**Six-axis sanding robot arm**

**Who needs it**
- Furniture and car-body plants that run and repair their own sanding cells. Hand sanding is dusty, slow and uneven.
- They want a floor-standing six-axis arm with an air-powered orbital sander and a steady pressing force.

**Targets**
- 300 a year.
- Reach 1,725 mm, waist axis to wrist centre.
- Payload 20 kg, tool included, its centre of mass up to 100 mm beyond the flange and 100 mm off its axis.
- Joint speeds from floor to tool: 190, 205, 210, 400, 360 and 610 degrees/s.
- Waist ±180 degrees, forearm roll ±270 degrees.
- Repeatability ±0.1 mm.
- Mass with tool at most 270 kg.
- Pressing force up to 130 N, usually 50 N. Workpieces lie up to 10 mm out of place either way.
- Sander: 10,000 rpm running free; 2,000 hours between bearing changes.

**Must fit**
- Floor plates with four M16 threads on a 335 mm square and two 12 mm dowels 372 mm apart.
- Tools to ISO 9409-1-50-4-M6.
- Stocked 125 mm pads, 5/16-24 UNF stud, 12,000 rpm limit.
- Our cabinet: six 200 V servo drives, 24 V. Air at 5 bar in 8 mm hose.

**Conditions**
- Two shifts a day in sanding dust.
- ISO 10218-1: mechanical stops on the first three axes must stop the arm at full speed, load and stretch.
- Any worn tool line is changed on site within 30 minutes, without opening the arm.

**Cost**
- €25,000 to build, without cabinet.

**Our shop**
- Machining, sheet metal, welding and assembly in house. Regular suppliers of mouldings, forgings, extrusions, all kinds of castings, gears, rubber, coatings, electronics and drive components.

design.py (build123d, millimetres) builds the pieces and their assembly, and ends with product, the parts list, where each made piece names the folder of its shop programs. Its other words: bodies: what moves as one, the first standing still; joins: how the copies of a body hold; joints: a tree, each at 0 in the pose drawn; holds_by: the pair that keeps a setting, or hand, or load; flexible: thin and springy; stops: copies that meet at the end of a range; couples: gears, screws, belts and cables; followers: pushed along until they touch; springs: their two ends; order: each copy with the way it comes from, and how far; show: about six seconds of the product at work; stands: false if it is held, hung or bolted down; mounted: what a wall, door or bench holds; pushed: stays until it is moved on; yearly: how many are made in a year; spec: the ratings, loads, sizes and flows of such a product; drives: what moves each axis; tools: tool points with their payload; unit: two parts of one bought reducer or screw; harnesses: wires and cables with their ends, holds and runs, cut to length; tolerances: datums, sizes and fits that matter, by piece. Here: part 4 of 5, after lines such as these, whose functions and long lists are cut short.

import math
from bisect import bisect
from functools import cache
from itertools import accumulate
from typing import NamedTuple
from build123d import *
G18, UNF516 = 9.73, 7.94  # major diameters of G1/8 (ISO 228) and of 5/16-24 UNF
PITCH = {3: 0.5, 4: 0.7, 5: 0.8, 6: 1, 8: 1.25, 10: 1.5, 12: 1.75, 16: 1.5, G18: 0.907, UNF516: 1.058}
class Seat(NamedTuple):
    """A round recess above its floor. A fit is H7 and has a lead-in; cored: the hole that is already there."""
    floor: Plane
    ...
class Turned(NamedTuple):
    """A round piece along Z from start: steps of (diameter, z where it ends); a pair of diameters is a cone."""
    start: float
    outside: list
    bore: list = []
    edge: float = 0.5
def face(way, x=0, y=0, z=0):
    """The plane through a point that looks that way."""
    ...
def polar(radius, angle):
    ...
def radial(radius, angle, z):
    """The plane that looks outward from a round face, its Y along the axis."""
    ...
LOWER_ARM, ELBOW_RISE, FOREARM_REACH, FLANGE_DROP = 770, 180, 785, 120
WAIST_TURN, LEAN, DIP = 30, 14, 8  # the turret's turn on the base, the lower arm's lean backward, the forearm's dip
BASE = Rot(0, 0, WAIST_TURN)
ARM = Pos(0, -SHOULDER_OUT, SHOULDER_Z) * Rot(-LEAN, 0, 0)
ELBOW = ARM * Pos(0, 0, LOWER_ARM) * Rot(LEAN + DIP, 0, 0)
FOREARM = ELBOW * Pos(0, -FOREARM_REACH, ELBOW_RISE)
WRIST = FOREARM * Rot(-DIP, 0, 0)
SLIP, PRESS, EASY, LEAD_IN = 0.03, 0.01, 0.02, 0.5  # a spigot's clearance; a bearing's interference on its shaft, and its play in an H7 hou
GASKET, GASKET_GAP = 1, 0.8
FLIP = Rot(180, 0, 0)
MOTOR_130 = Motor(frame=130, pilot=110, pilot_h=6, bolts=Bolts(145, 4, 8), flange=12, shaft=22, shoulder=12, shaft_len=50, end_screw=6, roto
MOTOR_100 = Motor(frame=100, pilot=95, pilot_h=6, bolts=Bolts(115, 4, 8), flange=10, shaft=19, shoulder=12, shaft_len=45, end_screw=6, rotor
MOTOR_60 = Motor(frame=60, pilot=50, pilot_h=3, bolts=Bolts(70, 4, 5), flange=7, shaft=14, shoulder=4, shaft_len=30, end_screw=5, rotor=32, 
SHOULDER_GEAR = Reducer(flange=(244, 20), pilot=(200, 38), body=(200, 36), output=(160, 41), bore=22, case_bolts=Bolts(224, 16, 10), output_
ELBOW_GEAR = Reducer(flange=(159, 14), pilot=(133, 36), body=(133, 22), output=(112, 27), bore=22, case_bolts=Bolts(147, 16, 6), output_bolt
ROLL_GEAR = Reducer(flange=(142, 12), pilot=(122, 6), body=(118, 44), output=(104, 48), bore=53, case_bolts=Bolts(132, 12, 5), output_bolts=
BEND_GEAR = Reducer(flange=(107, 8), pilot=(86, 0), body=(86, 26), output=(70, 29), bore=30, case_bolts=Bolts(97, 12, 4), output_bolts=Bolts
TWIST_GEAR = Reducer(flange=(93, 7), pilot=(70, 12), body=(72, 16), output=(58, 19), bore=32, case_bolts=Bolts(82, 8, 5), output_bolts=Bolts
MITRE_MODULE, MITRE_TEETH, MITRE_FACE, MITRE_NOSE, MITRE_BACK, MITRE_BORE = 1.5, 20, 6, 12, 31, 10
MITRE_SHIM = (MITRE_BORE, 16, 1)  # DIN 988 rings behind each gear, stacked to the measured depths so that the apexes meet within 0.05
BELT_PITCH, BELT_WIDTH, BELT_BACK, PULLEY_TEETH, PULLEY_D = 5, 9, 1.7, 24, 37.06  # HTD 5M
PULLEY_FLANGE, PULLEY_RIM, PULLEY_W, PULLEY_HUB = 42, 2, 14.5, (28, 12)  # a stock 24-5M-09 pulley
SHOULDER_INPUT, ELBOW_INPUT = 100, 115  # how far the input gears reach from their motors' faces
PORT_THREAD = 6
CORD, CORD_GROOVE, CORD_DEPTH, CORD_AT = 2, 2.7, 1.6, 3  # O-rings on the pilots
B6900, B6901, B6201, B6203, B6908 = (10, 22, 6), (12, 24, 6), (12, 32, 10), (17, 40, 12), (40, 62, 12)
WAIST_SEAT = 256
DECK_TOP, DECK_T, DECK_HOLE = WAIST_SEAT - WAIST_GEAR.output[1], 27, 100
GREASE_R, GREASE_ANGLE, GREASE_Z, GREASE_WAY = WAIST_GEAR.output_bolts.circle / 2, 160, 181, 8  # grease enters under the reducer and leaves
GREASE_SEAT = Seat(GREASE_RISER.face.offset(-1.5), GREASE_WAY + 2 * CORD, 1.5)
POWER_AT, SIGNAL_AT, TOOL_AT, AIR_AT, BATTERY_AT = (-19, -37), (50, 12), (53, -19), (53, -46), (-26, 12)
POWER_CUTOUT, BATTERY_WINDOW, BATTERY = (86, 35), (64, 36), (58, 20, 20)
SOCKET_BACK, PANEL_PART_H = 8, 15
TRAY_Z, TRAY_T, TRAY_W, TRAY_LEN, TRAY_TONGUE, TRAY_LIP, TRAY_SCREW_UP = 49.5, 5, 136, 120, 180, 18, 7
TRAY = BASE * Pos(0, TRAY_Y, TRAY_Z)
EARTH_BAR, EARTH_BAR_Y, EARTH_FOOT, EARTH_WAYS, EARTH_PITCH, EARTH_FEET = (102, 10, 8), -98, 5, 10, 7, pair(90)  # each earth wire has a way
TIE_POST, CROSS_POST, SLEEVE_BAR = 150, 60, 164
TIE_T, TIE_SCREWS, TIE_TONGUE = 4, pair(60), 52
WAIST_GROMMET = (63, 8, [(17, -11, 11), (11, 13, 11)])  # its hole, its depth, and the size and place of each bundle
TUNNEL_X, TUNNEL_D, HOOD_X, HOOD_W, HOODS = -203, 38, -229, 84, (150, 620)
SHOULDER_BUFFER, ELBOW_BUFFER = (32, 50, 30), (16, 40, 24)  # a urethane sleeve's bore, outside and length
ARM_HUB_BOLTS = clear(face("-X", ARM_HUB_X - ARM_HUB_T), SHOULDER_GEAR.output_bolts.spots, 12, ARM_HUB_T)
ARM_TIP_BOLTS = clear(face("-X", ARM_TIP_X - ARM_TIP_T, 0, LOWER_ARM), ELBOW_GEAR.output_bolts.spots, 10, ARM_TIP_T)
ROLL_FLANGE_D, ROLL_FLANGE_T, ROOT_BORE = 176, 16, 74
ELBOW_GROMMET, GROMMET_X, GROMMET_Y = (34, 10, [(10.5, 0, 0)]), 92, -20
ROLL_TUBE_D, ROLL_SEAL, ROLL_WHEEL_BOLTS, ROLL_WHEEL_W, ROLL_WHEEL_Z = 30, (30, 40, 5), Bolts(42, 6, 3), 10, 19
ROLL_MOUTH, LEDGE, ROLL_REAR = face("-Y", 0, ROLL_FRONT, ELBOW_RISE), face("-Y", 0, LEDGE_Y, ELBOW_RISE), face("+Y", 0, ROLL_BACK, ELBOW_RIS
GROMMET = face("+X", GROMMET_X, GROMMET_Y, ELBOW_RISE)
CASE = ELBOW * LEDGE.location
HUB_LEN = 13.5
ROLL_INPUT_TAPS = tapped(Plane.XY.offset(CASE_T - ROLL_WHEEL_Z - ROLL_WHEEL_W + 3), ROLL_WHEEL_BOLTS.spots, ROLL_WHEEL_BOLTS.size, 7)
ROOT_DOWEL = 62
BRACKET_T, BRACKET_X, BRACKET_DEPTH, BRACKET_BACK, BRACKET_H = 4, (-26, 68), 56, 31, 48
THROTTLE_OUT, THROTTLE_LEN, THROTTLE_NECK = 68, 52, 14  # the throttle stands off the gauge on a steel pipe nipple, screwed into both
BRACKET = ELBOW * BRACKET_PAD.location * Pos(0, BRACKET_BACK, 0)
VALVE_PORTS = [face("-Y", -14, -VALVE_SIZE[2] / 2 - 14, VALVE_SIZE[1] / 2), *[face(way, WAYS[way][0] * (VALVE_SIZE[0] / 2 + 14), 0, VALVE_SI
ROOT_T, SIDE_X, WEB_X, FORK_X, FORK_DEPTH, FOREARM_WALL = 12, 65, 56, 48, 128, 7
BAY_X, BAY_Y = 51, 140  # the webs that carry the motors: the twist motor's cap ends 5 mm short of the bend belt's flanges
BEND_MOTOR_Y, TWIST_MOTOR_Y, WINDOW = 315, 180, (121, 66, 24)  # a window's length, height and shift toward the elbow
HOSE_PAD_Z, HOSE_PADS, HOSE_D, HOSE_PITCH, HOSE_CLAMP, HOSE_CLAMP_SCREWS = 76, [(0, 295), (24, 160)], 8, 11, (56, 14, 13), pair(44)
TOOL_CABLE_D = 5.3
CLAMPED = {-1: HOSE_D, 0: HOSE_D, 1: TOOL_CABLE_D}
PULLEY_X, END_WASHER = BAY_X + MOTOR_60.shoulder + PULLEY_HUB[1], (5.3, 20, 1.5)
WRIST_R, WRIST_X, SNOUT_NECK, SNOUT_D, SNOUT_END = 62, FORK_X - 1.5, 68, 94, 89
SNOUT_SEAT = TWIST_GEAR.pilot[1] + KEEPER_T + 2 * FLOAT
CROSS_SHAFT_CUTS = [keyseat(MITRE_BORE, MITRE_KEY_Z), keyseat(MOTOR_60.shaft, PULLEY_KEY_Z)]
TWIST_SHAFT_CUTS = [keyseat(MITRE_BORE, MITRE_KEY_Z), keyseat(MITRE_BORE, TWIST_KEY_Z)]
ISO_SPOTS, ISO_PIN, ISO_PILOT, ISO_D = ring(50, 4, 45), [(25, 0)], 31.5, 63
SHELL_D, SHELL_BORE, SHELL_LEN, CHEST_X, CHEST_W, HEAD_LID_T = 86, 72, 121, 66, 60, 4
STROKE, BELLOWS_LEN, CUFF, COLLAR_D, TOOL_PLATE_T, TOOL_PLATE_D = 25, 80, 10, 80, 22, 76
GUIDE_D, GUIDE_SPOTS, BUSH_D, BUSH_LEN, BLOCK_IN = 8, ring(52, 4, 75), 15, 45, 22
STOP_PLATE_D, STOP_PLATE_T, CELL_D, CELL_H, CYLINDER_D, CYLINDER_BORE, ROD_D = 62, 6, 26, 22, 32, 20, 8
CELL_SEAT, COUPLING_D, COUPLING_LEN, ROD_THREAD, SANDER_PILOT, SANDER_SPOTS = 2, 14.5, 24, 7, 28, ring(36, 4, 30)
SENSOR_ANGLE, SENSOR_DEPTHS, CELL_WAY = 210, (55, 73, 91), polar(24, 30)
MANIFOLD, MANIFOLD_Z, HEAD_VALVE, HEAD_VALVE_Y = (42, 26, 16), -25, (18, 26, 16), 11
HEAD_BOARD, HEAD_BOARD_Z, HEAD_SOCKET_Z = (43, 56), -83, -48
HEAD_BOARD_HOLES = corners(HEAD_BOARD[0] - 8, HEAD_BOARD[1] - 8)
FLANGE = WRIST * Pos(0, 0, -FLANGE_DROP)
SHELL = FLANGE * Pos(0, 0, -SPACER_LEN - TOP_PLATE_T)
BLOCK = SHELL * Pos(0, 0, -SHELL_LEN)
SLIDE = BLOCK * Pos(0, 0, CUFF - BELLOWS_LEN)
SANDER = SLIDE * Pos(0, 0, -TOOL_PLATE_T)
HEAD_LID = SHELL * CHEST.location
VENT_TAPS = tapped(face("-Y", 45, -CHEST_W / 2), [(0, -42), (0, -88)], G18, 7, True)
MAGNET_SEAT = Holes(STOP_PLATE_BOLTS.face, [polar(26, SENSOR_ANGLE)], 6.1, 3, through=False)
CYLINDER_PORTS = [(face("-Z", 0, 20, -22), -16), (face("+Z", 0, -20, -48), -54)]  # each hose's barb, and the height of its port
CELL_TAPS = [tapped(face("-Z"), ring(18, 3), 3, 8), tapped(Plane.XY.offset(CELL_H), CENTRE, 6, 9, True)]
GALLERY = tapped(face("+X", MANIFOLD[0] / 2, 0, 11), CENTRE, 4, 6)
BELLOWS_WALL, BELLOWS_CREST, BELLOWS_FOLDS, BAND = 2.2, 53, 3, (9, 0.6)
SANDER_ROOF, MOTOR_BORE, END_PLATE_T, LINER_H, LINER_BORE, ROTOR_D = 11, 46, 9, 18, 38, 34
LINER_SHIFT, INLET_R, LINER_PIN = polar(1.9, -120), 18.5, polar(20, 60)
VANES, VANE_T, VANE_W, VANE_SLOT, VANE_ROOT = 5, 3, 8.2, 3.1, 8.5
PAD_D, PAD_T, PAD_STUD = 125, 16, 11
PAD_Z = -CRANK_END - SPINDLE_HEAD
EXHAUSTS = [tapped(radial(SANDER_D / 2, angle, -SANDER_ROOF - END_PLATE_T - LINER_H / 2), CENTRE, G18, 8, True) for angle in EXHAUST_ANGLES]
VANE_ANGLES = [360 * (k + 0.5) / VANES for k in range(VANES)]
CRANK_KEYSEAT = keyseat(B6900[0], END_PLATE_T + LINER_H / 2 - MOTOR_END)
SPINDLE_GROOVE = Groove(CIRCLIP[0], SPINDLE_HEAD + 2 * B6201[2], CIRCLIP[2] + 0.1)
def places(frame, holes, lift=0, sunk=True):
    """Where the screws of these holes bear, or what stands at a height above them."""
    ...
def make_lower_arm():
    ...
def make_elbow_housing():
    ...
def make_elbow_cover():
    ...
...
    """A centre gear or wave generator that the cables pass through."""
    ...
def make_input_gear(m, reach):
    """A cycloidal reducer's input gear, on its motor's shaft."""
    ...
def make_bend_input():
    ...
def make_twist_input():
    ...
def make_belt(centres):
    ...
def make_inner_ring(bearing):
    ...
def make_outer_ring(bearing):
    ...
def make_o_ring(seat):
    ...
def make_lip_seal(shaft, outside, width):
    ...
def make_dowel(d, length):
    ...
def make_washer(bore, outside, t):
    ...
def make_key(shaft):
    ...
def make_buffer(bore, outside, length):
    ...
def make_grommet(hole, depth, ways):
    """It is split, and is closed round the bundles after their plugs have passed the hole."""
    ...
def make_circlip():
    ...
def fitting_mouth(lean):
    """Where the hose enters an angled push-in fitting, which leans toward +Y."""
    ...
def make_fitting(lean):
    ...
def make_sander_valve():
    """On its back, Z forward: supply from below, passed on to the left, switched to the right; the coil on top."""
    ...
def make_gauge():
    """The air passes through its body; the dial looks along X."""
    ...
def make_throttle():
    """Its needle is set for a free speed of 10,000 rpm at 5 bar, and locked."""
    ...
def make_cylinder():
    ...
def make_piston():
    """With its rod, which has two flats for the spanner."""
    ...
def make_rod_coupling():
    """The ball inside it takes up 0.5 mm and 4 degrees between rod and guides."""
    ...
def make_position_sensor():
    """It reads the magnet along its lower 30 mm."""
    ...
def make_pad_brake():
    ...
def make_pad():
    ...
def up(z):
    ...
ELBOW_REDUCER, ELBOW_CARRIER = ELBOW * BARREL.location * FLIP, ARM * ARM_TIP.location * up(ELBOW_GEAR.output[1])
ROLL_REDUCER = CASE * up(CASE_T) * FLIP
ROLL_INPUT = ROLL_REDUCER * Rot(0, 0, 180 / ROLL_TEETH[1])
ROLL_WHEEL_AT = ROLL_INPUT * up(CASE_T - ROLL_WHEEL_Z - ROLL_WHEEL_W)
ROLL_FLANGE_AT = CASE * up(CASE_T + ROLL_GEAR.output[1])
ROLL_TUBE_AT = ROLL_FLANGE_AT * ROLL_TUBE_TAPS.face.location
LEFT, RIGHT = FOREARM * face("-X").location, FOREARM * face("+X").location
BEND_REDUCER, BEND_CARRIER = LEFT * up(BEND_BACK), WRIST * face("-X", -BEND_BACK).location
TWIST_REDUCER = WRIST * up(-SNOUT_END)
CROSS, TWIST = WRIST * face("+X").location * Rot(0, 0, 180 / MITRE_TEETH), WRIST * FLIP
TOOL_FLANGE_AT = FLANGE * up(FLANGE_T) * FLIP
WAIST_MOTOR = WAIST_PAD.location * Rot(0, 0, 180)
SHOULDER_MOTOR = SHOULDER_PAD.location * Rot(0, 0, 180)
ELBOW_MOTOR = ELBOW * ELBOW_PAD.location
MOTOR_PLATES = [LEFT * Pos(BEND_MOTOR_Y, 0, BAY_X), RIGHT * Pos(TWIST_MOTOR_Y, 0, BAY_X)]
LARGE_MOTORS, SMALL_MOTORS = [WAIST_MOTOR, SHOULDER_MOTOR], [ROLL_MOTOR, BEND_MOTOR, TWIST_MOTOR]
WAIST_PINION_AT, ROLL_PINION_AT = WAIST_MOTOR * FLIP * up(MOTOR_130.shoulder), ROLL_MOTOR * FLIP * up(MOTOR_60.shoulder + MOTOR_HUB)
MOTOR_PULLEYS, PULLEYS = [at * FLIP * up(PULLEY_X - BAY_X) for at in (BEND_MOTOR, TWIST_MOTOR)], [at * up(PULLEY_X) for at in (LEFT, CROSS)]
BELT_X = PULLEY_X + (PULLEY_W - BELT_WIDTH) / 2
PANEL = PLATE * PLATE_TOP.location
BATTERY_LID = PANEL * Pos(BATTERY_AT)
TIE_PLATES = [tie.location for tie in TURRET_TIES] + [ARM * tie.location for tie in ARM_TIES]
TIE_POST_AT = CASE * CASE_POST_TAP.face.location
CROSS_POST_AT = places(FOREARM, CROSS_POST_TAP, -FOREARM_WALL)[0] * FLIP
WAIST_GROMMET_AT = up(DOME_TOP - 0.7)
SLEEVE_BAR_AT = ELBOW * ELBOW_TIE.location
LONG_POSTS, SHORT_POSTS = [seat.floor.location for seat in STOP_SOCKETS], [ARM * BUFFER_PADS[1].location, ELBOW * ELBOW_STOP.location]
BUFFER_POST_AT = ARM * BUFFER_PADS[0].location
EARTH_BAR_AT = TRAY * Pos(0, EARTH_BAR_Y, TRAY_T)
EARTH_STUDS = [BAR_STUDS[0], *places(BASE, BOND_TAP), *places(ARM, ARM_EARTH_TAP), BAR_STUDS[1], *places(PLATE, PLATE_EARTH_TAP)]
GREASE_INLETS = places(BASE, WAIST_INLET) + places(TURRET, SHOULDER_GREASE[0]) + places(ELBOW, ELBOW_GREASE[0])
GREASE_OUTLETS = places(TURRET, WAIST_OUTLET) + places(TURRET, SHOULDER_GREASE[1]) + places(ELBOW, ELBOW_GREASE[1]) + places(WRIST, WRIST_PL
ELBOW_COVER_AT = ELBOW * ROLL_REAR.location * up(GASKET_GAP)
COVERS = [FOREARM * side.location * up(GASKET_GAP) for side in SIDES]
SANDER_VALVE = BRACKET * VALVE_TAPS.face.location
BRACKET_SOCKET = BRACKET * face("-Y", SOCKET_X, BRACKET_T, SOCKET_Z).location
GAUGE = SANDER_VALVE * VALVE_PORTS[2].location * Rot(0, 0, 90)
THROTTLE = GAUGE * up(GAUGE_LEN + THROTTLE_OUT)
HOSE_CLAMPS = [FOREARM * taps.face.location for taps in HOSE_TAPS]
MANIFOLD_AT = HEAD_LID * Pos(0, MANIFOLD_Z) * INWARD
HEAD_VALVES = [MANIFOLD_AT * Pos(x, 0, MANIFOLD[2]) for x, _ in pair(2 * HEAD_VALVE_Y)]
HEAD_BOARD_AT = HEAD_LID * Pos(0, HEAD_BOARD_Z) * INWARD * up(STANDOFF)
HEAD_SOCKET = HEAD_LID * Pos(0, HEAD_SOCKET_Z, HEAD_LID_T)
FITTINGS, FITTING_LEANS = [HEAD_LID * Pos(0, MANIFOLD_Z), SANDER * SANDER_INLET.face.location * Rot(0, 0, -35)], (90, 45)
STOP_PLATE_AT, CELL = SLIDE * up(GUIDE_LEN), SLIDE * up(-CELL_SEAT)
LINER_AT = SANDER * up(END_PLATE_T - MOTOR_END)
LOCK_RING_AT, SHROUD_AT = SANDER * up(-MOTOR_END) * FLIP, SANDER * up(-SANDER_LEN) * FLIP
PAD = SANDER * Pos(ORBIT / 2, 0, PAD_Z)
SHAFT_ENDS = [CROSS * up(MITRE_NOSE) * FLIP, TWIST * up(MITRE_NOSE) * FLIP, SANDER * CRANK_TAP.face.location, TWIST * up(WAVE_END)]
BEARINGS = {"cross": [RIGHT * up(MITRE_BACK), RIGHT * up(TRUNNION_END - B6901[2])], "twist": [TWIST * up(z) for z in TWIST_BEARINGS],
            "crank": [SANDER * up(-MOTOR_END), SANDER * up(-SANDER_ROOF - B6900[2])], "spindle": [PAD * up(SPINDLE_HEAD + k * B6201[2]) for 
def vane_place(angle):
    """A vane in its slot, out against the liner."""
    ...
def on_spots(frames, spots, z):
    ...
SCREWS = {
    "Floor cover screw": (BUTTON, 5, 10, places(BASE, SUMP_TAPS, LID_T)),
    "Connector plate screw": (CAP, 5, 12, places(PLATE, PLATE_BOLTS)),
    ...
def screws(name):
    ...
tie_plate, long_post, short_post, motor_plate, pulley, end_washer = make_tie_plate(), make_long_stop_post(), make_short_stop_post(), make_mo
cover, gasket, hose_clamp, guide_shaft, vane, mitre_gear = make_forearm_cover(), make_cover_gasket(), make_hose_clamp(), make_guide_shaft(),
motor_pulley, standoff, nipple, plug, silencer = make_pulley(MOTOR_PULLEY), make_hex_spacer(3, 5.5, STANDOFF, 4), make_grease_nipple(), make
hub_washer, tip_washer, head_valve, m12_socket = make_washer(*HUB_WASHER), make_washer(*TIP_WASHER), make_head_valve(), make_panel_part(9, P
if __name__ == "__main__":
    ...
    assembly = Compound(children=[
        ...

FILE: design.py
        *[at * tie_plate for at in TIE_PLATES],  # Tie plate
        *[at * nipple for at in GREASE_INLETS],  # Grease nipple
        *[at * plug for at in GREASE_OUTLETS],  # Grease plug
        BASE * GREASE_SEAT.floor.location * up(GREASE_SEAT.height / 2) * make_o_ring(GREASE_WAY + 2 * CORD_DEPTH),  # Grease port O-ring-1
        ARM * make_lower_arm(),  # Lower arm-1
        *[at * hub_washer for at in places(ARM, ARM_HUB_BOLTS)],  # Arm hub washer
        *[at * tip_washer for at in places(ARM, ARM_TIP_BOLTS)],  # Arm tip washer
        BUFFER_POST_AT * make_shoulder_buffer_post(),  # Shoulder buffer post-1
        BUFFER_POST_AT * make_buffer(*SHOULDER_BUFFER),  # Shoulder buffer-1
        ELBOW * make_elbow_housing(),  # Elbow housing-1
        ELBOW_REDUCER * make_reducer_case(ELBOW_GEAR),  # Elbow reducer case-1
        ELBOW_CARRIER * make_reducer_output(ELBOW_GEAR, floor=30),  # Elbow reducer carrier-1
        ELBOW_MOTOR * make_input_gear(MOTOR_100, ELBOW_INPUT),  # Elbow input gear-1
        ELBOW_REDUCER * up(CORD_AT) * make_o_ring(ELBOW_GEAR.pilot[0]),  # Elbow O-ring-1
        ELBOW_MOTOR * make_motor_stator(MOTOR_100),  # Elbow motor stator-1
        ELBOW_MOTOR * make_motor_rotor(MOTOR_100),  # Elbow motor rotor-1
        ELBOW_MOTOR * make_motor_brake(MOTOR_100),  # Elbow motor brake-1
        ELBOW_MOTOR * make_motor_encoder(MOTOR_100),  # Elbow motor encoder-1
        ELBOW_MOTOR * up(-CORD_AT) * make_o_ring(MOTOR_100.pilot),  # Elbow motor O-ring-1
        *[at * short_post for at in SHORT_POSTS],  # Short stop post
        *[at * make_buffer(*ELBOW_BUFFER) for at in SHORT_POSTS],  # Elbow buffer
        SLEEVE_BAR_AT * make_sleeve_bar(),  # Sleeve bar-1
        ELBOW * GROMMET.location * make_grommet(*ELBOW_GROMMET),  # Grommet-1
        ELBOW * ROLL_REAR.location * make_elbow_gasket(),  # Elbow gasket-1
        ELBOW_COVER_AT * make_elbow_cover(),  # Elbow cover-1
        BRACKET * make_valve_bracket(),  # Valve bracket-1
        SANDER_VALVE * make_sander_valve(),  # Sander valve-1
        GAUGE * make_gauge(),  # Pressure gauge-1
        THROTTLE * make_round(-THROTTLE_OUT - PORT_THREAD, [(G18, 1 - THROTTLE_OUT), (10.2, -1), (G18, PORT_THREAD)], [(6.2, PORT_THREAD)]),  # Throttle tube-1
        THROTTLE * make_throttle(),  # Speed throttle-1

        CASE * make_gear_case(),  # Gear case-1
        CASE * make_lip_seal(*ROLL_SEAL),  # Roll lip seal-1
        *[at * make_motor_stator(MOTOR_60) for at in SMALL_MOTORS],  # Wrist motor stator
        *[at * make_motor_rotor(MOTOR_60) for at in SMALL_MOTORS],  # Wrist motor rotor
        *[at * make_motor_brake(MOTOR_60) for at in SMALL_MOTORS],  # Wrist motor brake
        *[at * make_motor_encoder(MOTOR_60) for at in SMALL_MOTORS],  # Wrist motor encoder
        ROLL_PINION_AT * make_roll_pinion(),  # Roll pinion-1
        ROLL_PINION_AT * up(HUB_LEN) * make_washer(*END_WASHER),  # Roll pinion washer-1
        ROLL_WHEEL_AT * make_roll_wheel(),  # Roll wheel-1
        ROLL_REDUCER * make_reducer_case(ROLL_GEAR),  # Roll circular spline-1
        ROLL_REDUCER * up(CORD_AT) * make_o_ring(ROLL_GEAR.pilot[0]),  # Roll O-ring-1
        ROLL_REDUCER * make_reducer_output(ROLL_GEAR, ROLL_TUBE_D + 2, 6),  # Roll flexspline-1
        ROLL_INPUT * make_hollow_input(ROLL_GEAR, 6, ROLL_TUBE_D + 2, ROLL_INPUT_TAPS),  # Roll wave generator-1
        ROLL_FLANGE_AT * make_roll_flange(),  # Roll flange-1
        ROLL_TUBE_AT * make_roll_tube(),  # Roll cable tube-1
        *[at * make_dowel(6, 12) for at in (ROLL_FLANGE_AT * Pos(0, ROOT_DOWEL, ROLL_FLANGE_T - 6), FLANGE * Pos(*ISO_PIN[0], -6))],  # Flange pin
        FOREARM * make_forearm(),  # Forearm-1
        *[at * up(-GASKET_GAP) * gasket for at in COVERS],  # Cover gasket
        *[at * cover for at in COVERS],  # Forearm cover
        *[at * hose_clamp for at in HOSE_CLAMPS],  # Hose clamp
        *[at * motor_plate for at in MOTOR_PLATES],  # Motor plate
        *[at * pulley for at in PULLEYS],  # Pulley
        *[at * motor_pulley for at in MOTOR_PULLEYS],  # Motor pulley
        *[at * up(PULLEY_W) * end_washer for at in PULLEYS + MOTOR_PULLEYS],  # Pulley washer
        LEFT * up(BELT_X) * make_belt(BEND_MOTOR_Y),  # Bend belt-1
        RIGHT * up(BELT_X) * make_belt(TWIST_MOTOR_Y),  # Twist belt-1
        BEND_REDUCER * make_reducer_case(BEND_GEAR),  # Bend circular spline-1
        BEND_CARRIER * make_reducer_output(BEND_GEAR),  # Bend flexspline-1
        BEND_REDUCER * make_bend_input(),  # Bend wave generator-1
        WRIST * make_wrist_body(),  # Wrist body-1
        RIGHT * make_trunnion(),  # Trunnion-1
        RIGHT * up(MITRE_BACK) * make_inner_ring(B6908),  # Wrist bearing inner-1
        RIGHT * up(MITRE_BACK) * make_outer_ring(B6908),  # Wrist bearing outer-1
        CROSS * make_cross_shaft(),  # Cross shaft-1
        *[at * make_inner_ring(B6901) for at in BEARINGS["cross"]],  # Cross bearing inner
        *[at * make_outer_ring(B6901) for at in BEARINGS["cross"]],  # Cross bearing outer
        TWIST * make_twist_shaft(),  # Twist shaft-1
        *[at * make_inner_ring(B6203) for at in BEARINGS["twist"]],  # Twist bearing inner
        *[at * make_outer_ring(B6203) for at in BEARINGS["twist"]],  # Twist bearing outer
        TWIST * up(SNOUT_END - SNOUT_SEAT) * make_bearing_keeper(),  # Bearing keeper-1
        *[at * mitre_gear for at in (CROSS, TWIST)],  # Mitre gear
        *[at * up(MITRE_BACK - MITRE_SHIM[2]) * make_washer(*MITRE_SHIM) for at in (CROSS, TWIST)],  # Mitre shim
        *[at * make_washer(3.2, 12, 1) for at in SHAFT_ENDS],  # Shaft end washer
        *[at * seat.floor.location * make_key(MITRE_BORE) for at, seat in ((CROSS, CROSS_SHAFT_CUTS[0]), (TWIST, TWIST_SHAFT_CUTS[0]), (TWIST, TWIST_SHAFT_CUTS[1]), (SANDER, CRANK_KEYSEAT))],  # Small key
        CROSS * CROSS_SHAFT_CUTS[1].floor.location * make_key(MOTOR_60.shaft),  # Pulley key-1
        TWIST_REDUCER * make_reducer_case(TWIST_GEAR),  # Twist circular spline-1
        TWIST_REDUCER * up(CORD_AT) * make_o_ring(TWIST_GEAR.pilot[0]),  # Twist O-ring-1
        TWIST_REDUCER * make_reducer_output(TWIST_GEAR),  # Twist flexspline-1
        TWIST_REDUCER * make_twist_input(),  # Twist wave generator-1
        TOOL_FLANGE_AT * make_tool_flange(),  # Tool flange-1
        FLANGE * make_spacer(),  # Spacer-1
        SHELL * make_top_plate(),  # Top plate-1
        SHELL * make_head_shell(),  # Head shell-1
        *[at * silencer for at in places(SHELL, VENT_TAPS) + [SANDER * port.face.location for port in EXHAUSTS]],  # Silencer
        HEAD_LID * make_head_lid(),  # Head lid-1
        MANIFOLD_AT * make_manifold(),  # Manifold-1
        MANIFOLD_AT * GALLERY.face.location * make_round(-4, [(4, 0)]),  # Gallery plug-1
        *[at * head_valve for at in HEAD_VALVES],  # Proportional valve
        FITTINGS[0] * make_fitting(FITTING_LEANS[0]),  # Hose elbow-1
        FITTINGS[1] * make_fitting(FITTING_LEANS[1]),  # Hose fitting-1
        HEAD_BOARD_AT * make_board(HEAD_BOARD, HEAD_BOARD_HOLES),  # Head board-1
        SHELL * make_cylinder(),  # Air cylinder-1
        CELL * up(CELL_H + COUPLING_LEN) * make_piston(),  # Piston rod-1
        CELL * up(CELL_H) * make_rod_coupling(),  # Rod coupling-1
        CELL * make_turned(Turned(0, [(CELL_D - SLIP, CELL_H - 2), (12, CELL_H)]), *CELL_TAPS),  # Load cell-1
        SHELL * Rot(0, 0, SENSOR_ANGLE) * make_position_sensor(),  # Position sensor-1
        *[at * make_round(0, [(6, 3)], edge=0.2) for at in places(STOP_PLATE_AT, MAGNET_SEAT, -3)],  # Magnet
        STOP_PLATE_AT * Pos(CELL_WAY) * make_round(0, [(6.3, STOP_PLATE_T), (8, STOP_PLATE_T + 1.5)], [(2, STOP_PLATE_T + 1.5)]),  # Lead grommet-1
        BLOCK * make_guide_block(),  # Guide block-1
        *[at * make_round(-BUSH_LEN, [(BUSH_D - 0.02, 0)], [(GUIDE_D + SLIP, 0)]) for at in on_spots([BLOCK], GUIDE_SPOTS, BLOCK_IN)],  # Linear bushing
        *[at * guide_shaft for at in on_spots([SLIDE], GUIDE_SPOTS, 0)],  # Guide shaft
        STOP_PLATE_AT * make_stop_plate(),  # Stop plate-1
        SLIDE * make_tool_plate(),  # Tool plate-1
        BLOCK * make_bellows(),  # Bellows-1
        BLOCK * up(-0.5 - BAND[0]) * make_washer(COLLAR_D + 2 * BELLOWS_WALL - 0.8, COLLAR_D + 2 * (BELLOWS_WALL + BAND[1]), BAND[0]),  # Upper band-1
        SLIDE * up(-3 - BAND[0]) * make_washer(SHELL_BORE + 2 * BELLOWS_WALL - 0.4, SHELL_BORE + 2 * (BELLOWS_WALL + BAND[1]), BAND[0]),  # Lower band-1
        SANDER * make_sander_housing(),  # Sander housing-1
        LINER_AT * up(LINER_H) * make_rear_end_plate(),  # Rear end plate-1
        LINER_AT * FLIP * make_front_end_plate(),  # Front end plate-1
        LINER_AT * make_liner(),  # Air motor liner-1
        LINER_AT * Pos(*LINER_PIN, LINER_H - 5) * make_dowel(2, 20),  # Liner pin-1
        LINER_AT * make_vane_rotor(),  # Air motor rotor-1
        *[vane_place(angle) * vane for angle in VANE_ANGLES],  # Vane
        SANDER * make_crank(),  # Crank-1
        *[at * make_inner_ring(B6900) for at in BEARINGS["crank"]],  # Crank bearing inner
        *[at * make_outer_ring(B6900) for at in BEARINGS["crank"]],  # Crank bearing outer
        LOCK_RING_AT * make_lock_ring(),  # Lock ring-1
        SHROUD_AT * make_shroud(),  # Shroud-1
        SANDER * up(PAD_Z) * make_pad_brake(),  # Pad brake-1
        PAD * make_spindle(),  # Pad spindle-1
        PAD * up(SPINDLE_GROOVE.start) * make_circlip(),  # Spindle circlip-1
        *[at * make_inner_ring(B6201) for at in BEARINGS["spindle"]],  # Spindle bearing inner
        *[at * make_outer_ring(B6201) for at in BEARINGS["spindle"]],  # Spindle bearing outer
        PAD * make_pad(),  # Sanding pad-1
        PAD * make_round(-PAD_T - 1, [(PAD_D, -PAD_T)], edge=0.1),  # Abrasive disc-1
        *screws("Floor cover screw"),  # Floor cover screw
        *screws("Connector plate screw"),  # Connector plate screw
        *screws("Tray screw"),  # Tray screw
        *screws("Power socket screw"),  # Power socket screw
        *screws("Signal socket screw"),  # Signal socket screw
        *screws("Battery lid screw"),  # Battery lid screw
        *screws("Battery screw"),  # Battery screw
        *screws("Encoder board screw"),  # Encoder board screw
        *screws("Earth screw"),  # Earth screw
        *screws("Plate earth screw"),  # Plate earth screw
        *screws("Dog screw"),  # Dog screw
        *screws("Deck screw"),  # Deck screw
        *screws("Waist tube screw"),  # Waist tube screw
        *screws("Waist case screw"),  # Waist case screw
        *screws("Waist wheel screw"),  # Waist wheel screw
        *screws("Waist pinion screw"),  # Waist pinion screw
        *screws("Waist motor screw"),  # Waist motor screw
        *screws("Shoulder motor screw"),  # Shoulder motor screw
        *screws("Shoulder input screw"),  # Shoulder input screw
        *screws("Shoulder case screw"),  # Shoulder case screw
        *screws("Long post screw"),  # Long post screw
        *screws("Turret tie screw"),  # Turret tie screw
        *screws("Arm tie screw"),  # Arm tie screw
        *screws("Shoulder buffer screw"),  # Shoulder buffer screw
        *screws("Arm hub screw"),  # Arm hub screw
        *screws("Arm tip screw"),  # Arm tip screw
        *screws("Elbow case screw"),  # Elbow case screw
        *screws("Elbow motor screw"),  # Elbow motor screw
        *screws("Elbow input screw"),  # Elbow input screw
        *screws("Sleeve bar screw"),  # Sleeve bar screw
        *screws("Elbow cover screw"),  # Elbow cover screw
        *screws("Lifting point screw"),  # Lifting point screw
        *screws("Valve bracket screw"),  # Valve bracket screw
        *screws("Sander valve screw"),  # Sander valve screw
        *screws("Gear case screw"),  # Gear case screw
        *screws("Roll motor screw"),  # Roll motor screw
        *screws("Roll pinion screw"),  # Roll pinion screw
        *screws("Roll wheel screw"),  # Roll wheel screw
        *screws("Roll case screw"),  # Roll case screw
        *screws("Roll flange screw"),  # Roll flange screw
        *screws("Roll tube screw"),  # Roll tube screw
        *screws("Forearm screw"),  # Forearm screw
        *screws("Bend motor screw"),  # Bend motor screw
        *screws("Twist motor screw"),  # Twist motor screw
        *screws("Bend plate screw"),  # Bend plate screw
        *screws("Twist plate screw"),  # Twist plate screw
        *screws("Bend cover screw"),  # Bend cover screw
        *screws("Twist cover screw"),  # Twist cover screw
        *screws("Hose clamp screw"),  # Hose clamp screw
        *screws("Pulley screw"),  # Pulley screw
        *screws("Bend case screw"),  # Bend case screw
        *screws("Wrist screw"),  # Wrist screw
        *screws("Trunnion screw"),  # Trunnion screw
        *screws("Shaft end screw"),  # Shaft end screw
        *screws("Twist case screw"),  # Twist case screw
        *screws("Tool flange screw"),  # Tool flange screw
        *screws("Spacer screw"),  # Spacer screw
        *screws("Head screw"),  # Head screw
        *screws("Top plate screw"),  # Top plate screw
        *screws("Cylinder screw"),  # Cylinder screw
        *screws("Guide block screw"),  # Guide block screw
        *screws("Sensor screw"),  # Sensor screw
        *screws("Head lid screw"),  # Head lid screw
        *screws("Manifold screw"),  # Manifold screw
        *screws("Head valve screw"),  # Head valve screw
        *screws("Head board screw"),  # Head board screw
        *screws("Guide foot screw"),  # Guide foot screw
        *screws("Stop plate screw"),  # Stop plate screw
        *screws("Load cell screw"),  # Load cell screw
        *screws("Sander screw"),  # Sander screw
        *screws("Lock ring screw"),  # Lock ring screw
        *screws("Shroud screw"),  # Shroud screw
        *screws("Keeper screw"),  # Keeper screw
    ])


# ---------------------------------------------------------------- the product

def point(frame, x=0, y=0, z=0):
    return [round(v, 3) for v in (frame * Pos(x, y, z)).position]


def way(frame, x=0, y=0, z=1):
    return [round(v, 6) for v in ((frame * Pos(x, y, z)).position - frame.position).normalized()]


def some(name, *numbers):
    return [f"{name}-{k}" for k in numbers]


def copies(*items):
    """A set of screws stands for all its copies, any other bare name for its first."""
    out = []
    for item in items:
        if isinstance(item, list):
            out += item
        elif item in SCREWS:
            out += some(item, *range(1, len(SCREWS[item][3]) + 1))
        else:
            out.append(item if item[-1].isdigit() else f"{item}-1")
    return out


def threads(*taps):
    return [{"male": False, "d": t.d, "pitch": PITCH[t.d], "from": point(at), "to": point(at, z=-t.depth)} for t in taps for at in places(Location(), t)]


def stud(d, end, start=0):
    return [{"male": True, "d": d, "pitch": PITCH[d], "from": [0, 0, start], "to": [0, 0, end]}]


def made(material, finish, *names):
    return {name: {"folder": name.lower().replace(" ", "_"), "material": material, "finish": finish} for name in names}


def bought(what, finish, grams, holes=(), material="steel"):
    return {"bought": what, "finish": finish, "material": material, "grams": grams, **({"threads": list(holes)} if holes else {})}


def motor_pieces(name, m, what, grams):
    shares = {"stator": ("black paint", 0.55), "rotor": ("steel", 0.25), "brake": ("black paint", 0.16), "encoder": ("black plastic", 0.04)}
    return {f"{name} {part}": bought(what, finish, round(grams * share), threads(shaft_tap(m)) if part == "rotor" else ()) for part, (finish, share) in shares.items()}


def motor_case(name, k=1):
    return [f"{name} {part}-{k}" for part in ("stator", "brake", "encoder")]


def motor(name, k=1):
    return motor_case(name, k) + [f"{name} rotor-{k}"]


def bearing(name, k=1):
    return [f"{name} bearing inner-{k}", f"{name} bearing outer-{k}"]


def o_ring(seat):
    return {"bought": f"ORING {seat - 2 * CORD_DEPTH:g}x{CORD}", "material": "rubber NBR"}


def toothed_belt(centres, grams):
    return bought(f"toothed belt HTD {2 * centres + PULLEY_TEETH * BELT_PITCH}-{BELT_PITCH}M-{BELT_WIDTH}", "black rubber", grams, material="rubber CR")


def register(seat):
    """The band of a bore that centres a reducer, a motor or a bearing."""
    return {"at": point(seat.floor.location, z=seat.height / 2), "d": seat.d, "size": "H7", "ra": 1.6}


def drawing(cuts, seating=None, datum=None, *placed):
    """A casting's tolerances. Datums are the face on which a reducer seats and its register; placed: other seats, each with its zone about them."""
    zones = {id(seat): {"position": zone} for seat, zone in placed}
    return {"general": "ISO 2768-mK", "features": [{**register(cut), **zones.get(id(cut), {})} for cut in cuts if isinstance(cut, Seat) and cut.fit],
            **({"datums": [seating, point(datum.floor.location, datum.d / 2, 0, datum.height * 0.6)]} if datum else {})}


def first(*items):
    return {"put": copies(*items)}


def put(frame, travel, *items):
    """A step of the assembly: the pieces come along the frame's Z, from below if the travel is negative."""
    return {"put": [item for item in items if item[0] == "@"] or copies(*items), "from": way(frame, z=travel), "travel": abs(travel)}


def drive_in(name, *numbers):
    """Screws that go in side by side."""
    *_, length, spots = SCREWS[name]
    return put(spots[numbers[0] - 1 if numbers else 0], length + 2, some(name, *numbers) if numbers else name)


def group(name, frame, travel, *steps):
    """What is built aside, and then put in as one."""
    return [{"group": name, "steps": list(steps)}, put(frame, travel, "@" + name)]


def hinge(name, on, moves, frame, limits=None, z=0):
    return {"name": name, "type": "hinge", "on": on, "moves": moves, "at": point(frame, z=z), "axis": way(frame), **({"range": limits} if limits else {})}


def buffer_steps(post, sleeve, frame):
    """A sleeve is pushed onto its post from the foot, up to the collar."""
    return group(post.lower(), frame, 60, first(post), put(frame, -90, sleeve))


def belt_drive(side, k, name):
    """A wrist motor goes in on its plate; with the plate slid forward, the belt passes over the pulleys' flanges."""
    at = SMALL_MOTORS[k]
    return [*group(f"{name.lower()} motor", side, 130, first(f"Motor plate-{k}"), put(at, 30, motor("Wrist motor", k + 1)), drive_in(f"{name} motor screw")),
            drive_in(f"{name} plate screw"), put(side, 30, f"Pulley-{k}", f"Motor pulley-{k}"), put(side, 20, f"{name} belt"),
            put(side, 10, some("Pulley washer", k, k + 2)), drive_in("Pulley screw", k, k + 2)]


WHITE, BLACK, ORANGE = "#e9ecea paint", "#1b1b1d paint", "#e08a22 anodised aluminium"
WAIST_UNIT = "hollow cycloidal reducer size 100, 36.75:1, 980 N m, with angular contact main bearings"
SHOULDER_UNIT = "cycloidal reducer size 110, 145:1, 1078 N m, with angular contact main bearings"
ELBOW_UNIT = "cycloidal reducer size 42, 126:1, 412 N m, with angular contact main bearings"
ROLL_UNIT = "hollow strain wave reducer size 32, 30:1, with crossed roller bearing"
BEND_UNIT = "strain wave reducer size 25, 80:1, with input shaft and crossed roller bearing"
TWIST_UNIT = "strain wave reducer size 20, 50:1, with crossed roller bearing"
CYLINDER_UNIT = "low-friction double-acting air cylinder, bore 20, stroke 30, 5 bar, rod end with thread lock"
# Cap screws are class 12.9 with a zinc flake coat. Those that turn, shake or close a grease room are locked.
LOCKED = [f"{name} screw" for name in (
    "Earth", "Plate earth", "Dog", "Waist wheel", "Waist pinion", "Turret tie", "Long post", "Shoulder input", "Arm tie", "Shoulder buffer", "Elbow input", "Sleeve bar", "Valve bracket",
    "Roll motor", "Roll pinion", "Roll wheel", "Hose clamp", "Pulley", "Shaft end", "Tool flange", "Guide block", "Guide foot", "Stop plate", "Load cell", "Sander", "Lock ring", "Shroud", "Keeper")]
HUB_WASHERS, TIP_WASHERS = (some(f"Arm {name} washer", *range(1, gear.output_bolts.count + 1)) for name, gear in (("hub", SHOULDER_GEAR), ("tip", ELBOW_GEAR)))
FOUR, VANE_NUMBERS = (1, 2, 3, 4), range(1, VANES + 1)

# The controller stands in a cabinet of its own; every line ends at the connector plate.
#   200 V three-phase from six servo drives, power socket: waist and shoulder 12 A rated, elbow 8 A, wrist 2.8 A each, three times that at peak
#   24 V, 3 A from the brake relays, power socket: six holding brakes, which close without current
#   5 V, 0.6 A from the drives, signal socket and encoder board: six absolute encoders on RS-485; 3.6 V from the battery keeps their count
#   24 V, 0.5 A from the cabinet, tool socket: the head board, which drives both proportional valves and reads load cell and stroke; the sander valve
#   5 bar air, air inlet: through the sander valve's body to the head's manifold, and switched to the air motor
#   Protective earth, the leading contact on the power socket's frame: to the earth bar on the tray, and from it to the plate, the base, each motor and so its link, and the lower arm, which carries none
#   Screens: from each motor's frame ground pin through the encoder board's plated holes to the earthed tray; the tool cable's on pin 8 to the cabinet
#   The cabinet holds the breakers and fuses. The stop button opens the drives' contactor and the 24 V: the brakes close and the sander valve shuts.


def end(on, by, frame, **more):
    """The end of a line, which leaves along the frame's Z."""
    return {"on": on, "by": by, "at": point(frame), "out": way(frame), "row": way(frame, 1, 0, 0), **more}


def hold(frame, at, along, **how):
    return {**how, "at": point(frame, *at), "along": way(frame, *along)}


def led(frame, *spots):
    """Where the fitter leads a line."""
    return [point(frame, *spot) for spot in spots]


def covered(cover, *via):
    return {"via": list(via), "cover": cover}


def to_motor(branch, axis, power, encoder):
    """The two last runs to a servomotor, by their free lengths."""
    return [covered("sleeve", branch, power, f"motor {axis}"), [branch, encoder, f"encoder {axis}"]]


def leads(first, second, nets, size, amps):
    colours = ("red", "black", "white", "blue", "yellow", "orange", "brown", "grey")
    return [[net, f"{first}.{k}", f"{second}.{k}", f"{size} {colours[(k - 1) % 8]}", amps] for k, net in enumerate(nets, 1)]


def hose(name, start, finish, way_there, size=(8, 5.5), **more):
    return {"name": name, "ends": {"in": start, "out": finish}, "runs": [["in", *way_there, "out"]], "cables": [{"kind": "black PU hose {}x{}".format(*size), "d": size[0], "from": "in", "to": "out"}], **more}


def clamped(slot):
    return {f"clamp {k}": hold(at, (slot * HOSE_PITCH, 0, CLAMPED[slot] / 2), (0, -1, 0), by=f"Hose clamp-{k}") for k, at in enumerate(HOSE_CLAMPS, 1)}


def pigtail(name, unit, board, ref, nets, amps, way_there, threaded=False, **more):
    """A unit's own leads, plugged into a board; those that are threaded through a hole get their housing afterwards."""
    return {"name": name, "ends": {"unit": unit, "board": {"board": board, "ref": ref, "fitted_in_place": threaded}}, "runs": [["unit", *way_there, "board"]],
            "wires": leads("unit", "board", nets, "AWG28 flex", amps), **more}


SIGNAL_NETS = ["+5V", "+5V", "GND", "GND", *[f"D{k}{sign}" for k in range(1, 7) for sign in "+-"]]
TOOL_NETS = ["+24V", "GND", "RS_A", "RS_B"]
# Each axis: its motor's copy, place and type, the size of its phase wires, the motor's rated current, and the brake's
AXIS_MOTORS = {1: ("Large motor stator-1", WAIST_MOTOR, MOTOR_130, "AWG14", 12, 0.8), 2: ("Large motor stator-2", SHOULDER_MOTOR, MOTOR_130, "AWG14", 12, 0.8),
               3: ("Elbow motor stator-1", ELBOW_MOTOR, MOTOR_100, "AWG16", 8, 0.5), **{k + 3: (f"Wrist motor stator-{k}", at, MOTOR_60, "AWG22", 2.8, 0.3) for k, at in enumerate(SMALL_MOTORS, 1)}}
NEAR_AXES, WRIST_AXES = (1, 2, 3, 4), (5, 6)
ENCODER_COLOURS, EARTH_WIRE = ("red", "black", "blue", "white", "orange", "brown", "screen"), "AWG14 PTFE flex 600 V green-yellow"
BEHIND_PANEL = up(-SOCKET_BACK) * FLIP
WRIST_PLUGS = {"wrist power": ("Mini-Fit 2x6", -52), "wrist signal": ("Micro-Fit 2x7", -82)}  # these pairs lie across the tie post, behind the elbow cover


def motor_ends(*axes):
    return {f"{name} {k}": end(copy, plug, at * mouth.location) for k, (copy, at, m, *_) in AXIS_MOTORS.items() if k in axes
            for name, mouth, plug in zip(("motor", "encoder"), motor_sockets(m), ("M23 6", "M17 7") if m.frame >= 100 else ("Mini-Fit 2x3", "Micro-Fit 2x4"))}


def wrist_ends(side, other):
    return {name: end("Tie post-1", plug, ELBOW * face(side, 0, y, ELBOW_RISE + 37).location, mates=f"{other}.{name}") for name, (plug, y) in WRIST_PLUGS.items()}


def earth_ways(side, skip, count):
    """Neighbouring ways of the earth bar, entered from one side."""
    x = (skip + (count - EARTH_WAYS) / 2) * EARTH_PITCH
    return end("Earth bar-1", "ferrule", EARTH_BAR_AT * face(side, x, 0, EARTH_BAR[2] / 2).offset(EARTH_BAR[1] / 2).location, pitch=EARTH_PITCH)


def motor_wires(k, start, finish, skip=(0, 0)):
    """Three phases, earth and the brake's pair; skip: the pins before them at each end. In the base, earth comes from the bar."""
    *_, size, amps, brake = AXIS_MOTORS[k]
    wires = [*[(f"{phase}{k}", size, colour, amps) for phase, colour in zip("UVW", ("red", "white", "black"))], ("PE", size, "green-yellow"),
             (f"BRAKE{k}+", "AWG24", "yellow", brake), (f"BRAKE{k}-", "AWG24", "blue", brake)]
    return [[net, f"earth.{k}" if (net, start) == ("PE", "power") else f"{start}.{skip[0] + pin}", f"{finish}.{skip[1] + pin}", f"{gauge} PTFE flex 600 V {colour}", *load]
            for pin, (net, gauge, colour, *load) in enumerate(wires, 1)]


def encoder_cores(k, skip=(0, 0)):
    nets = ("+5V", "GND", f"D{k}+", f"D{k}-", "VBAT", "GND", "FG")
    return [[net, str(skip[0] + pin), str(skip[1] + pin), colour, 0.1] for pin, (net, colour) in enumerate(zip(nets, ENCODER_COLOURS), 1)]


def tool_cable(start, finish):
    cores = [[net, str(pin), str(pin), colour, 0.3] for pin, (net, colour) in enumerate(zip(TOOL_NETS, ("brown", "blue", "white", "black")), 1)]
    return {"kind": "4x0.25 screened twisted-pair robot cable", "d": TOOL_CABLE_D, "from": start, "to": finish, "cores": [*cores, ["FG", "8", "8", "screen"]]}


def waist_loop(radius, low):
    """About half a turn round the waist's axis, and up through the tube: it winds and unwinds as the turret turns, and lets the connector plate be drawn out."""
    return led(BASE, (0, -15, low + 8), (radius / 2, -radius + 20, low), (radius, -25, low + 8), (0.8 * radius, 55, low + 30), (30, 55, low + 70), (0, 4, DECK_TOP), (0, 0, WAIST_SEAT))


ARM_HARNESS = {
    "name": "Arm", "after": "Connector plate screw-1",
    "ends": {
        "power": end("Connector plate-1", "heavy-duty 40", PANEL * Pos(POWER_AT) * BEHIND_PANEL, drawn="Power socket-1"),
        "tool": end("Connector plate-1", "M12 8", PANEL * Pos(TOOL_AT) * BEHIND_PANEL, drawn="Tool socket-1", fitted_in_place=True),
        "air": end("Air inlet-1", "fitting", PANEL * Pos(AIR_AT) * BEHIND_PANEL),
        "earth": earth_ways("-Y", 2, EARTH_WAYS - 2),
        "bond": end("Earth screw-2", "ring M5", EARTH_STUDS[1] * Rot(90, 0, 90)),
        "arm earth": end("Earth screw-3", "ring M5", EARTH_STUDS[2] * Rot(-90, 0, -90)),
        **{f"board {k}": {"board": "Encoder board-1", "ref": f"J{k}", "keyed": "numbered sleeves and staggered lengths"} for k in AXIS_MOTORS},
        **motor_ends(*NEAR_AXES),
        **wrist_ends("+X", "Wrist"),
        "coil": end("Sander valve-1", "JST XA 2", SANDER_VALVE * face("-Z", -10, 32, 1).location),
        "valve": end("Sander valve-1", "fitting", SANDER_VALVE * VALVE_PORTS[0].location),
        "elbow": end("Valve bracket-1", "M12 8", BRACKET_SOCKET * BEHIND_PANEL, drawn="Tool socket-3", fitted_in_place=True),
    },
    "holds": {
        "base": hold(TRAY, (0, 14 - TRAY_TONGUE, TRAY_T + 11), (0, -1, 0), tie="Tray-1"),
        **{f"waist {name}": hold(WAIST_GROMMET_AT, (x, y, -2), (0, 0, 1), by="Waist grommet-1", after="Waist grommet-1") for name, (_, x, y) in zip(("left", "right"), WAIST_GROMMET[2])},
        "turret left": hold(TIE_PLATES[0], (0, 24, TIE_T + 9.5), (0, 1, 0), tie="Tie plate-1"),
        "turret right": hold(TIE_PLATES[1], (0, 24, TIE_T + 6), (0, 1, 0), tie="Tie plate-2"),
        "arm low": hold(TIE_PLATES[2], (0, TIE_TONGUE - 9, -11), (0, -1, -0.3), tie="Tie plate-3"),
        "arm high": hold(TIE_PLATES[3], (0, TIE_TONGUE - 7, -11.5), (0, 1, 0.2), tie="Tie plate-4"),
        **{f"bar {name}": hold(SLEEVE_BAR_AT, (x, 0, TIE_T + 9.5), (1, 0, 0), tie="Sleeve bar-1") for name, x in (("left", -72), ("right", 60))},
        "neck": hold(ELBOW * GROMMET.location, (0, 0, -3), (0, 0, -1), by="Grommet-1", after="Grommet-1"),
        "bracket": hold(BRACKET, (BRACKET_X[1] - 8, 2 * BRACKET_T + 3, 16), (0, 0, 1), tie="Valve bracket-1"),
    },
    "runs": [
        *[[name, length, "base"] for name, length in (("power", 198), ("tool", 198), ("air", 212), ("earth", 64))],
        ["bond", 250, *led(BASE, (45, 125, 150), (60, 140, 105), (20, 115, 80)), "base"],
        *[[f"board {k}", length, "base"] for k, length in enumerate((104, 94, 88, 88, 94, 104), 1)],
        covered("braid", "base", 780, *waist_loop(122, 56), "waist right"),
        covered("grey sleeve", "waist right", 208, [50, 0, 378], [105, -48, 338], "turret right"),
        *to_motor("turret right", 1, 215, 260),
        *to_motor("turret right", 2, 105, 130),
        covered("braid", "base", 800, *waist_loop(125, 40), "waist left"),
        covered("grey sleeve", "waist left", 208, [-45, 10, 376], [-104, -42, 338], "turret left"),
        covered("grey sleeve", "turret left", 462, [-225, -150, 338], [-245, -215, 420], [-225, -175, 510], "arm low"),
        covered("grey sleeve", "arm low", 148, *led(TIE_PLATES[2], (14, 64, -4), (22, 38, 8), (20, 0, 8)), "arm earth"),
        covered("grey sleeve", "arm low", 534, *led(ARM, (TUNNEL_X, 0, 220), (TUNNEL_X, 0, 550)), "arm high"),
        covered("grey sleeve", "arm high", 480, [-260, -1, 1205], [-255, -68, 1255], [-170, -140, 1255], "bar left"),
        covered("grey sleeve", "bar left", 132, "bar right"),
        *to_motor("bar right", 3, 135, 170),
        covered("sleeve", "bar right", 308, *led(ELBOW, (140, -140, 120), (150, -55, 170)), "neck"),
        *to_motor("neck", 4, 117, 108),
        ["neck", 100, "wrist power"],
        ["neck", 120, "wrist signal"],
        ["bar right", 305, *led(ELBOW, (130, -170, 120), (105, -135, 220)), "valve"],
        covered("sleeve", "bar right", 395, *led(ELBOW, (125, -160, 120), (110, -95, 240), (90, -80, 330)), "coil"),
        ["bar right", 305, *led(ELBOW, (120, -150, 130), (90, -105, 240)), "bracket", 215, *led(BRACKET, (58, 35, 66), (72, 72, 84), (108, 62, 84)), "elbow"],
    ],
    "wires": [
        *[wire for k in NEAR_AXES for wire in motor_wires(k, "power", f"motor {k}", (6 * k - 6, 0))],
        *[wire for n, k in enumerate(WRIST_AXES) for wire in motor_wires(k, "power", "wrist power", (6 * k - 6, 6 * n))],
        *[["PE", f"earth.{pin}", f"{stud}.1", EARTH_WIRE] for pin, stud in ((7, "arm earth"), (8, "bond"))],
        ["SANDER", "tool.5", "coil.1", "AWG24 PTFE flex 600 V orange", 0.1],
        ["SANDER 0V", "tool.6", "coil.2", "AWG24 PTFE flex 600 V black", 0.1],
    ],
    "cables": [
        *[{"kind": "6x0.14 screened twisted-pair robot cable", "d": 4.2, "from": f"board {k}", "to": finish, "cores": encoder_cores(k, (0, skip))}
          for k, finish, skip in [*[(k, f"encoder {k}", 0) for k in NEAR_AXES], *[(k, "wrist signal", 7 * n) for n, k in enumerate(WRIST_AXES)]]],
        tool_cable("tool", "elbow"),
        {"kind": "black PU hose 8x5.5", "d": HOSE_D, "from": "air", "to": "valve"},
    ],
}

# The roll twists this harness all along its axis, from the elbow cover to between the wrist motors: it has loose fine wires, and only the data pairs have a screen and a jacket
WRIST_CORES = {k: encoder_cores(k, (7 * n, 0)) for n, k in enumerate(WRIST_AXES)}
SUPPLY_NETS = ("+5V", "GND", "VBAT")
WRIST_HARNESS = {
    "name": "Wrist", "after": "Connector plate screw-1",
    "ends": {**wrist_ends("-X", "Arm"), **motor_ends(*WRIST_AXES)},
    "holds": {"roll in": hold(TIE_POST_AT, (0, 9, TIE_POST - 8), (0, 0, -1), tie="Tie post-1"),
              "roll out": hold(CROSS_POST_AT, (-5, -8, BAY_X - FOREARM_WALL), (-8, 5, 0), tie="Forearm tie post-1")},
    "runs": [
        covered("sleeve", "wrist power", 195, *led(ELBOW, (-48, -25, 206), (-52, 22, 196), (-26, 48, 194)), "roll in"),
        covered("sleeve", "wrist signal", 230, *led(ELBOW, (-52, -50, 206), (-56, 20, 190), (-28, 50, 190)), "roll in"),
        ["roll in", 560, *led(CASE, (0, 0, -4), (0, 0, 112)), *led(FOREARM, (0, 430, -4), (0, BEND_MOTOR_Y + 20, 44)), "roll out"],
        covered("sleeve", "roll out", 275, *led(FOREARM, (-8, 252, 5), (-11, 300, -42), (-11, 384, -30)), "motor 5"),
        covered("sleeve", "roll out", 295, *led(FOREARM, (5, 250, 5), (7, 300, -48), (7, 386, -36)), "encoder 5"),
        covered("sleeve", "roll out", 72, "motor 6"),
        covered("sleeve", "roll out", 72, "encoder 6"),
    ],
    "wires": [*[wire for n, k in enumerate(WRIST_AXES) for wire in motor_wires(k, "wrist power", f"motor {k}", (6 * n, 0))],
              *[[net, f"wrist signal.{first_pin}", f"encoder {k}.{pin}", f"AWG26 PTFE flex 600 V {colour}", amps]
                for k, cores in WRIST_CORES.items() for net, first_pin, pin, colour, amps in cores if net in SUPPLY_NETS]],
    "cables": [{"kind": "2x0.14 screened twisted-pair PTFE robot cable", "d": 3.7, "from": "wrist signal", "to": f"encoder {k}", "cores": [core for core in cores if core[0] not in SUPPLY_NETS]}
               for k, cores in WRIST_CORES.items()],
}
HEAD_MOUTH, SANDER_MOUTH = (at * fitting_mouth(lean).location for at, lean in zip(FITTINGS, FITTING_LEANS))
CYLINDER_LOOPS = [[(17, 20, -36), (6, 27, -56), (-10, 24, -46)], [(15, -22, -20), (-6, -27, -11), (-12, -24, -28)]]  # slack for taking off the lid
HARNESSES = [
    ARM_HARNESS,
    WRIST_HARNESS,
    {"name": "Earth link", "after": "Plate earth screw-1",
     "ends": {"frame": end("Power socket-1", "ferrule", PANEL * Pos(POWER_AT) * Pos(3.5 - POWER_CUTOUT[0] / 2, 0) * BEHIND_PANEL), "bar": earth_ways("-Y", 0, 2),
              "plate": end("Plate earth screw-1", "ring M5", EARTH_STUDS[4] * Rot(0, -90, 0))},
     "runs": [["bar", 200, *led(TRAY, (-30, -128, 30), (-42, -105, 70)), "frame"], ["bar", 195, *led(TRAY, (-24, -122, 30), (-20, -90, 55), (-14, -20, 62)), "plate"]],
     "wires": [["PE", "bar.1", "frame.1", "AWG12 PTFE flex 600 V green-yellow"], ["PE", "bar.2", "plate.1", EARTH_WIRE]]},
    {"name": "Head cable", "after": "Head screw-1", "holds": clamped(1),  # it wears first, and is changed between its two plugs
     "ends": {"elbow": end("Tool socket-3", "M12 8", BRACKET_SOCKET * up(PANEL_PART_H)), "head": end("Tool socket-2", "M12 8", HEAD_SOCKET * up(PANEL_PART_H), exit=way(SHELL))},
     "runs": [["elbow", 880, [135, -290, 1585], [150, -420, 1620], [175, -450, 1600], [175, -360, 1555], [135, -290, 1500], [95, -360, 1445], "clamp 1", 141, "clamp 2",
               760, [70, -730, 1365], [95, -880, 1315], [105, -960, 1215], [105, -890, 1120], [105, -785, 1085], "head"]],
     "cables": [tool_cable("elbow", "head")]},
    {"name": "Encoder link", "after": "Encoder board screw-1",
     "ends": {"socket": end("Connector plate-1", "M23 17", PANEL * Pos(SIGNAL_AT) * BEHIND_PANEL, drawn="Signal socket-1"), "board": {"board": "Encoder board-1", "ref": "J7"}},
     "runs": [covered("twisted", "socket", 70, "board")], "wires": leads("socket", "board", SIGNAL_NETS, "AWG26", 0.3)},
    pigtail("Battery lead", end("Encoder battery-1", "lead", BATTERY_LID * up(-BATTERY[2]) * FLIP, pitch=2), "Encoder board-1", "J8", ["CELL", "GND"], 0.01, [100], after="Connector plate screw-1"),
    hose("Head air", end("Sander valve-1", "fitting", SANDER_VALVE * VALVE_PORTS[1].location), end("Hose elbow-1", "fitting", HEAD_MOUTH),
         [715, [3, -140, 1524], [-36, -170, 1564], [-19, -225, 1600], [28, -290, 1551], [25, -360, 1464], "clamp 1", 141, "clamp 2", 790, [55, -740, 1368], [90, -900, 1325], [85, -990, 1225], [70, -900, 1150], [82, -785, 1115]], holds=clamped(-1), after="Head screw-1"),
    hose("Sander air", end("Speed throttle-1", "fitting", THROTTLE * up(THROTTLE_LEN)), end("Sander housing-1", "fitting", SANDER_MOUTH, drawn="Hose fitting-1"),
         [1050, [400, -125, 1538], [475, -65, 1580], [440, 5, 1622], [310, -40, 1600], [170, -200, 1527], [80, -340, 1450], "clamp 1", 141, "clamp 2",
          920, [80, -690, 1350], [123, -680, 1193], [115, -680, 1045], [120, -700, 929]], holds=clamped(0), after="Head screw-1"),
    *[hose(f"Cylinder air {k}", end(f"Proportional valve-{k}", "fitting", valve * up(HEAD_VALVE[2] + 3)), end("Air cylinder-1", "fitting", SHELL * mouth.location), [98, *led(SHELL, *loop)], (3, 2), after="Cylinder screw-1")
      for k, (valve, (mouth, _), loop) in enumerate(zip(HEAD_VALVES, CYLINDER_PORTS, CYLINDER_LOOPS), 1)],
    pigtail("Head supply", end("Tool socket-2", "lead", HEAD_SOCKET * BEHIND_PANEL, pitch=1.5), "Head board-1", "J1", TOOL_NETS, 0.3, [32], after="Head board screw-1"),
    *[pigtail(f"Valve lead {k}", end(f"Proportional valve-{k}", "lead", valve * face("-Y", 0, -HEAD_VALVE[1] / 2, 13).location, pitch=2), "Head board-1", f"J{k + 3}", ["VIN", f"COIL{k}"], 0.07, [26], after="Head board screw-1")
      for k, valve in enumerate(HEAD_VALVES, 1)],
    pigtail("Stroke lead", end("Position sensor-1", "lead", SHELL * Pos(*polar(33.5, SENSOR_ANGLE), 6 - SENSOR_DEPTHS[0]) * Rot(0, 0, SENSOR_ANGLE + 90), pitch=1.2), "Head board-1", "J3",
            ["+3V3", "STROKE", "GND"], 0.01, [135, *led(SHELL, (-14, -27, -38), (10, -29, -52), (30, -14, -62), (38, -8, -85))], after="Guide block screw-3"),
    pigtail("Load cell lead", end("Load cell-1", "lead", CELL * radial(CELL_D / 2, 30, CELL_H / 2).location, pitch=1), "Head board-1", "J2", ["+3V3", "SIG+", "SIG-", "GND"], 0.01,
            [104, *led(SLIDE, (*CELL_WAY, 28), (*CELL_WAY, 70)), "stop plate", 80, *led(SHELL, (29, 13, -62), (39, 10, -85))], threaded=True, after="Load cell-1",
            holds={"stop plate": hold(STOP_PLATE_AT, (*CELL_WAY, STOP_PLATE_T / 2), (0, 0, 1), by="Lead grommet-1")}),
]


def arm_angles(out, rise):
    """The angles of shoulder and elbow that bring the wrist's centre so much further out and up."""
    centre, forearm = FOREARM.position - ARM.position + Vector(0, -out, rise), math.hypot(FOREARM_REACH, ELBOW_RISE)
    elbow = math.acos((centre.length ** 2 - LOWER_ARM ** 2 - forearm ** 2) / (2 * LOWER_ARM * forearm))
    return math.degrees(math.atan2(-centre.Y, centre.Z) - math.asin(forearm * math.sin(elbow) / centre.length)), math.degrees(elbow)


def sanding_pose(waist, out, rise, roll, press):
    """The pad lies level on a top, or, with the forearm rolled, upright against a side."""
    shoulder, elbow = (round(there - here, 1) for there, here in zip(arm_angles(out, rise), arm_angles(0, 0)))
    return {"waist": waist, "shoulder": shoulder, "elbow": elbow, "roll": roll, "bend": DIP if roll else round(-shoulder - elbow, 1), "twist": -roll or -waist, "press": press}


# Three passes over a cabinet's top and two along its side: waist, further out, further up, roll, the head's stroke, seconds
SANDING_PATH = [(0, 0, -20, 0, -8, 0.4), (24, 0, -20, 0, -8, 0.7), (24, 150, -20, 0, -8, 0.4), (-4, 150, -20, 0, -8, 0.7), (-4, 300, -20, 0, -8, 0.4), (20, 300, -20, 0, -8, 0.7),
                (56, 150, 60, 90, 10, 0.9), (56, 100, -520, 90, -8, 0.7), (56, 400, -520, 90, -8, 0.6), (56, 100, -640, 90, -8, 0.6), (60, 0, 60, 0, 10, 0.8), (0, 0, 0, 0, 0, 0.7)]

product = {
    "name": "Six-axis sanding robot arm",
    "yearly": 300,
    "pieces": {
        **made("cast iron", BLACK, "Base"),
        **made("cast iron", WHITE, "Turret"),
        **made("aluminium A356", WHITE, "Lower arm", "Elbow housing", "Elbow cover", "Forearm", "Forearm cover", "Wrist body"),
        **made("steel DC01", BLACK, "Floor cover", "Battery lid"),
        **made("mild steel S235", BLACK, "Connector plate"),
        **made("mild steel S235", WHITE, "Tie plate", "Sleeve bar"),
        **made("steel DC01", "zinc steel", "Lock ring"),
        **made("mild steel S235", "zinc steel", "Tray", "Valve bracket", "Motor plate"),
        **made("steel C45", "zinc steel", "Stop dog", "Dog bush"),
        **made("structural steel S355", "zinc steel", "Short stop post", "Long stop post"),
        **made("steel C45", "blackened steel", "Waist cable tube", "Trunnion", "Tool flange"),
        **made("alloy steel 42CrMo4", "blackened steel", "Cross shaft", "Twist shaft", "Crank", "Pad spindle"),
        **made("alloy steel 42CrMo4", "steel", "Waist wheel", "Waist pinion", "Roll wheel", "Roll pinion"),  # heat treated before they are hobbed; the flanks bear 520 MPa at peak torque
        **made("cast iron", "steel", "Air motor liner", "Rear end plate", "Front end plate"),
        **made("hardened shaft steel", "steel", "Guide shaft"),
        **made("aluminium 6061-T6", WHITE, "Roll flange"),
        **made("aluminium 6061-T6", "aluminium", "Gear case", "Spacer", "Top plate", "Manifold", "Guide block", "Stop plate", "Sander housing"),
        **made("aluminium 6061-T6", ORANGE, "Head shell", "Head lid", "Tool plate"),
        **made("acetal (POM)", "black plastic", "Roll cable tube", "Hose clamp", "Shroud", "Air motor rotor"),
        **made("phenolic laminate", "#6b4423 plastic", "Vane"),
        **made("rubber NBR", "black rubber", "Port gasket", "Elbow gasket", "Cover gasket", "Bellows"),
        **made("FR4", "green", "Encoder board", "Head board"),
        **made("alloy steel 42CrMo4", "zinc steel", "Shoulder buffer post"),
        **made("steel DC01", "steel", "Bearing keeper"),
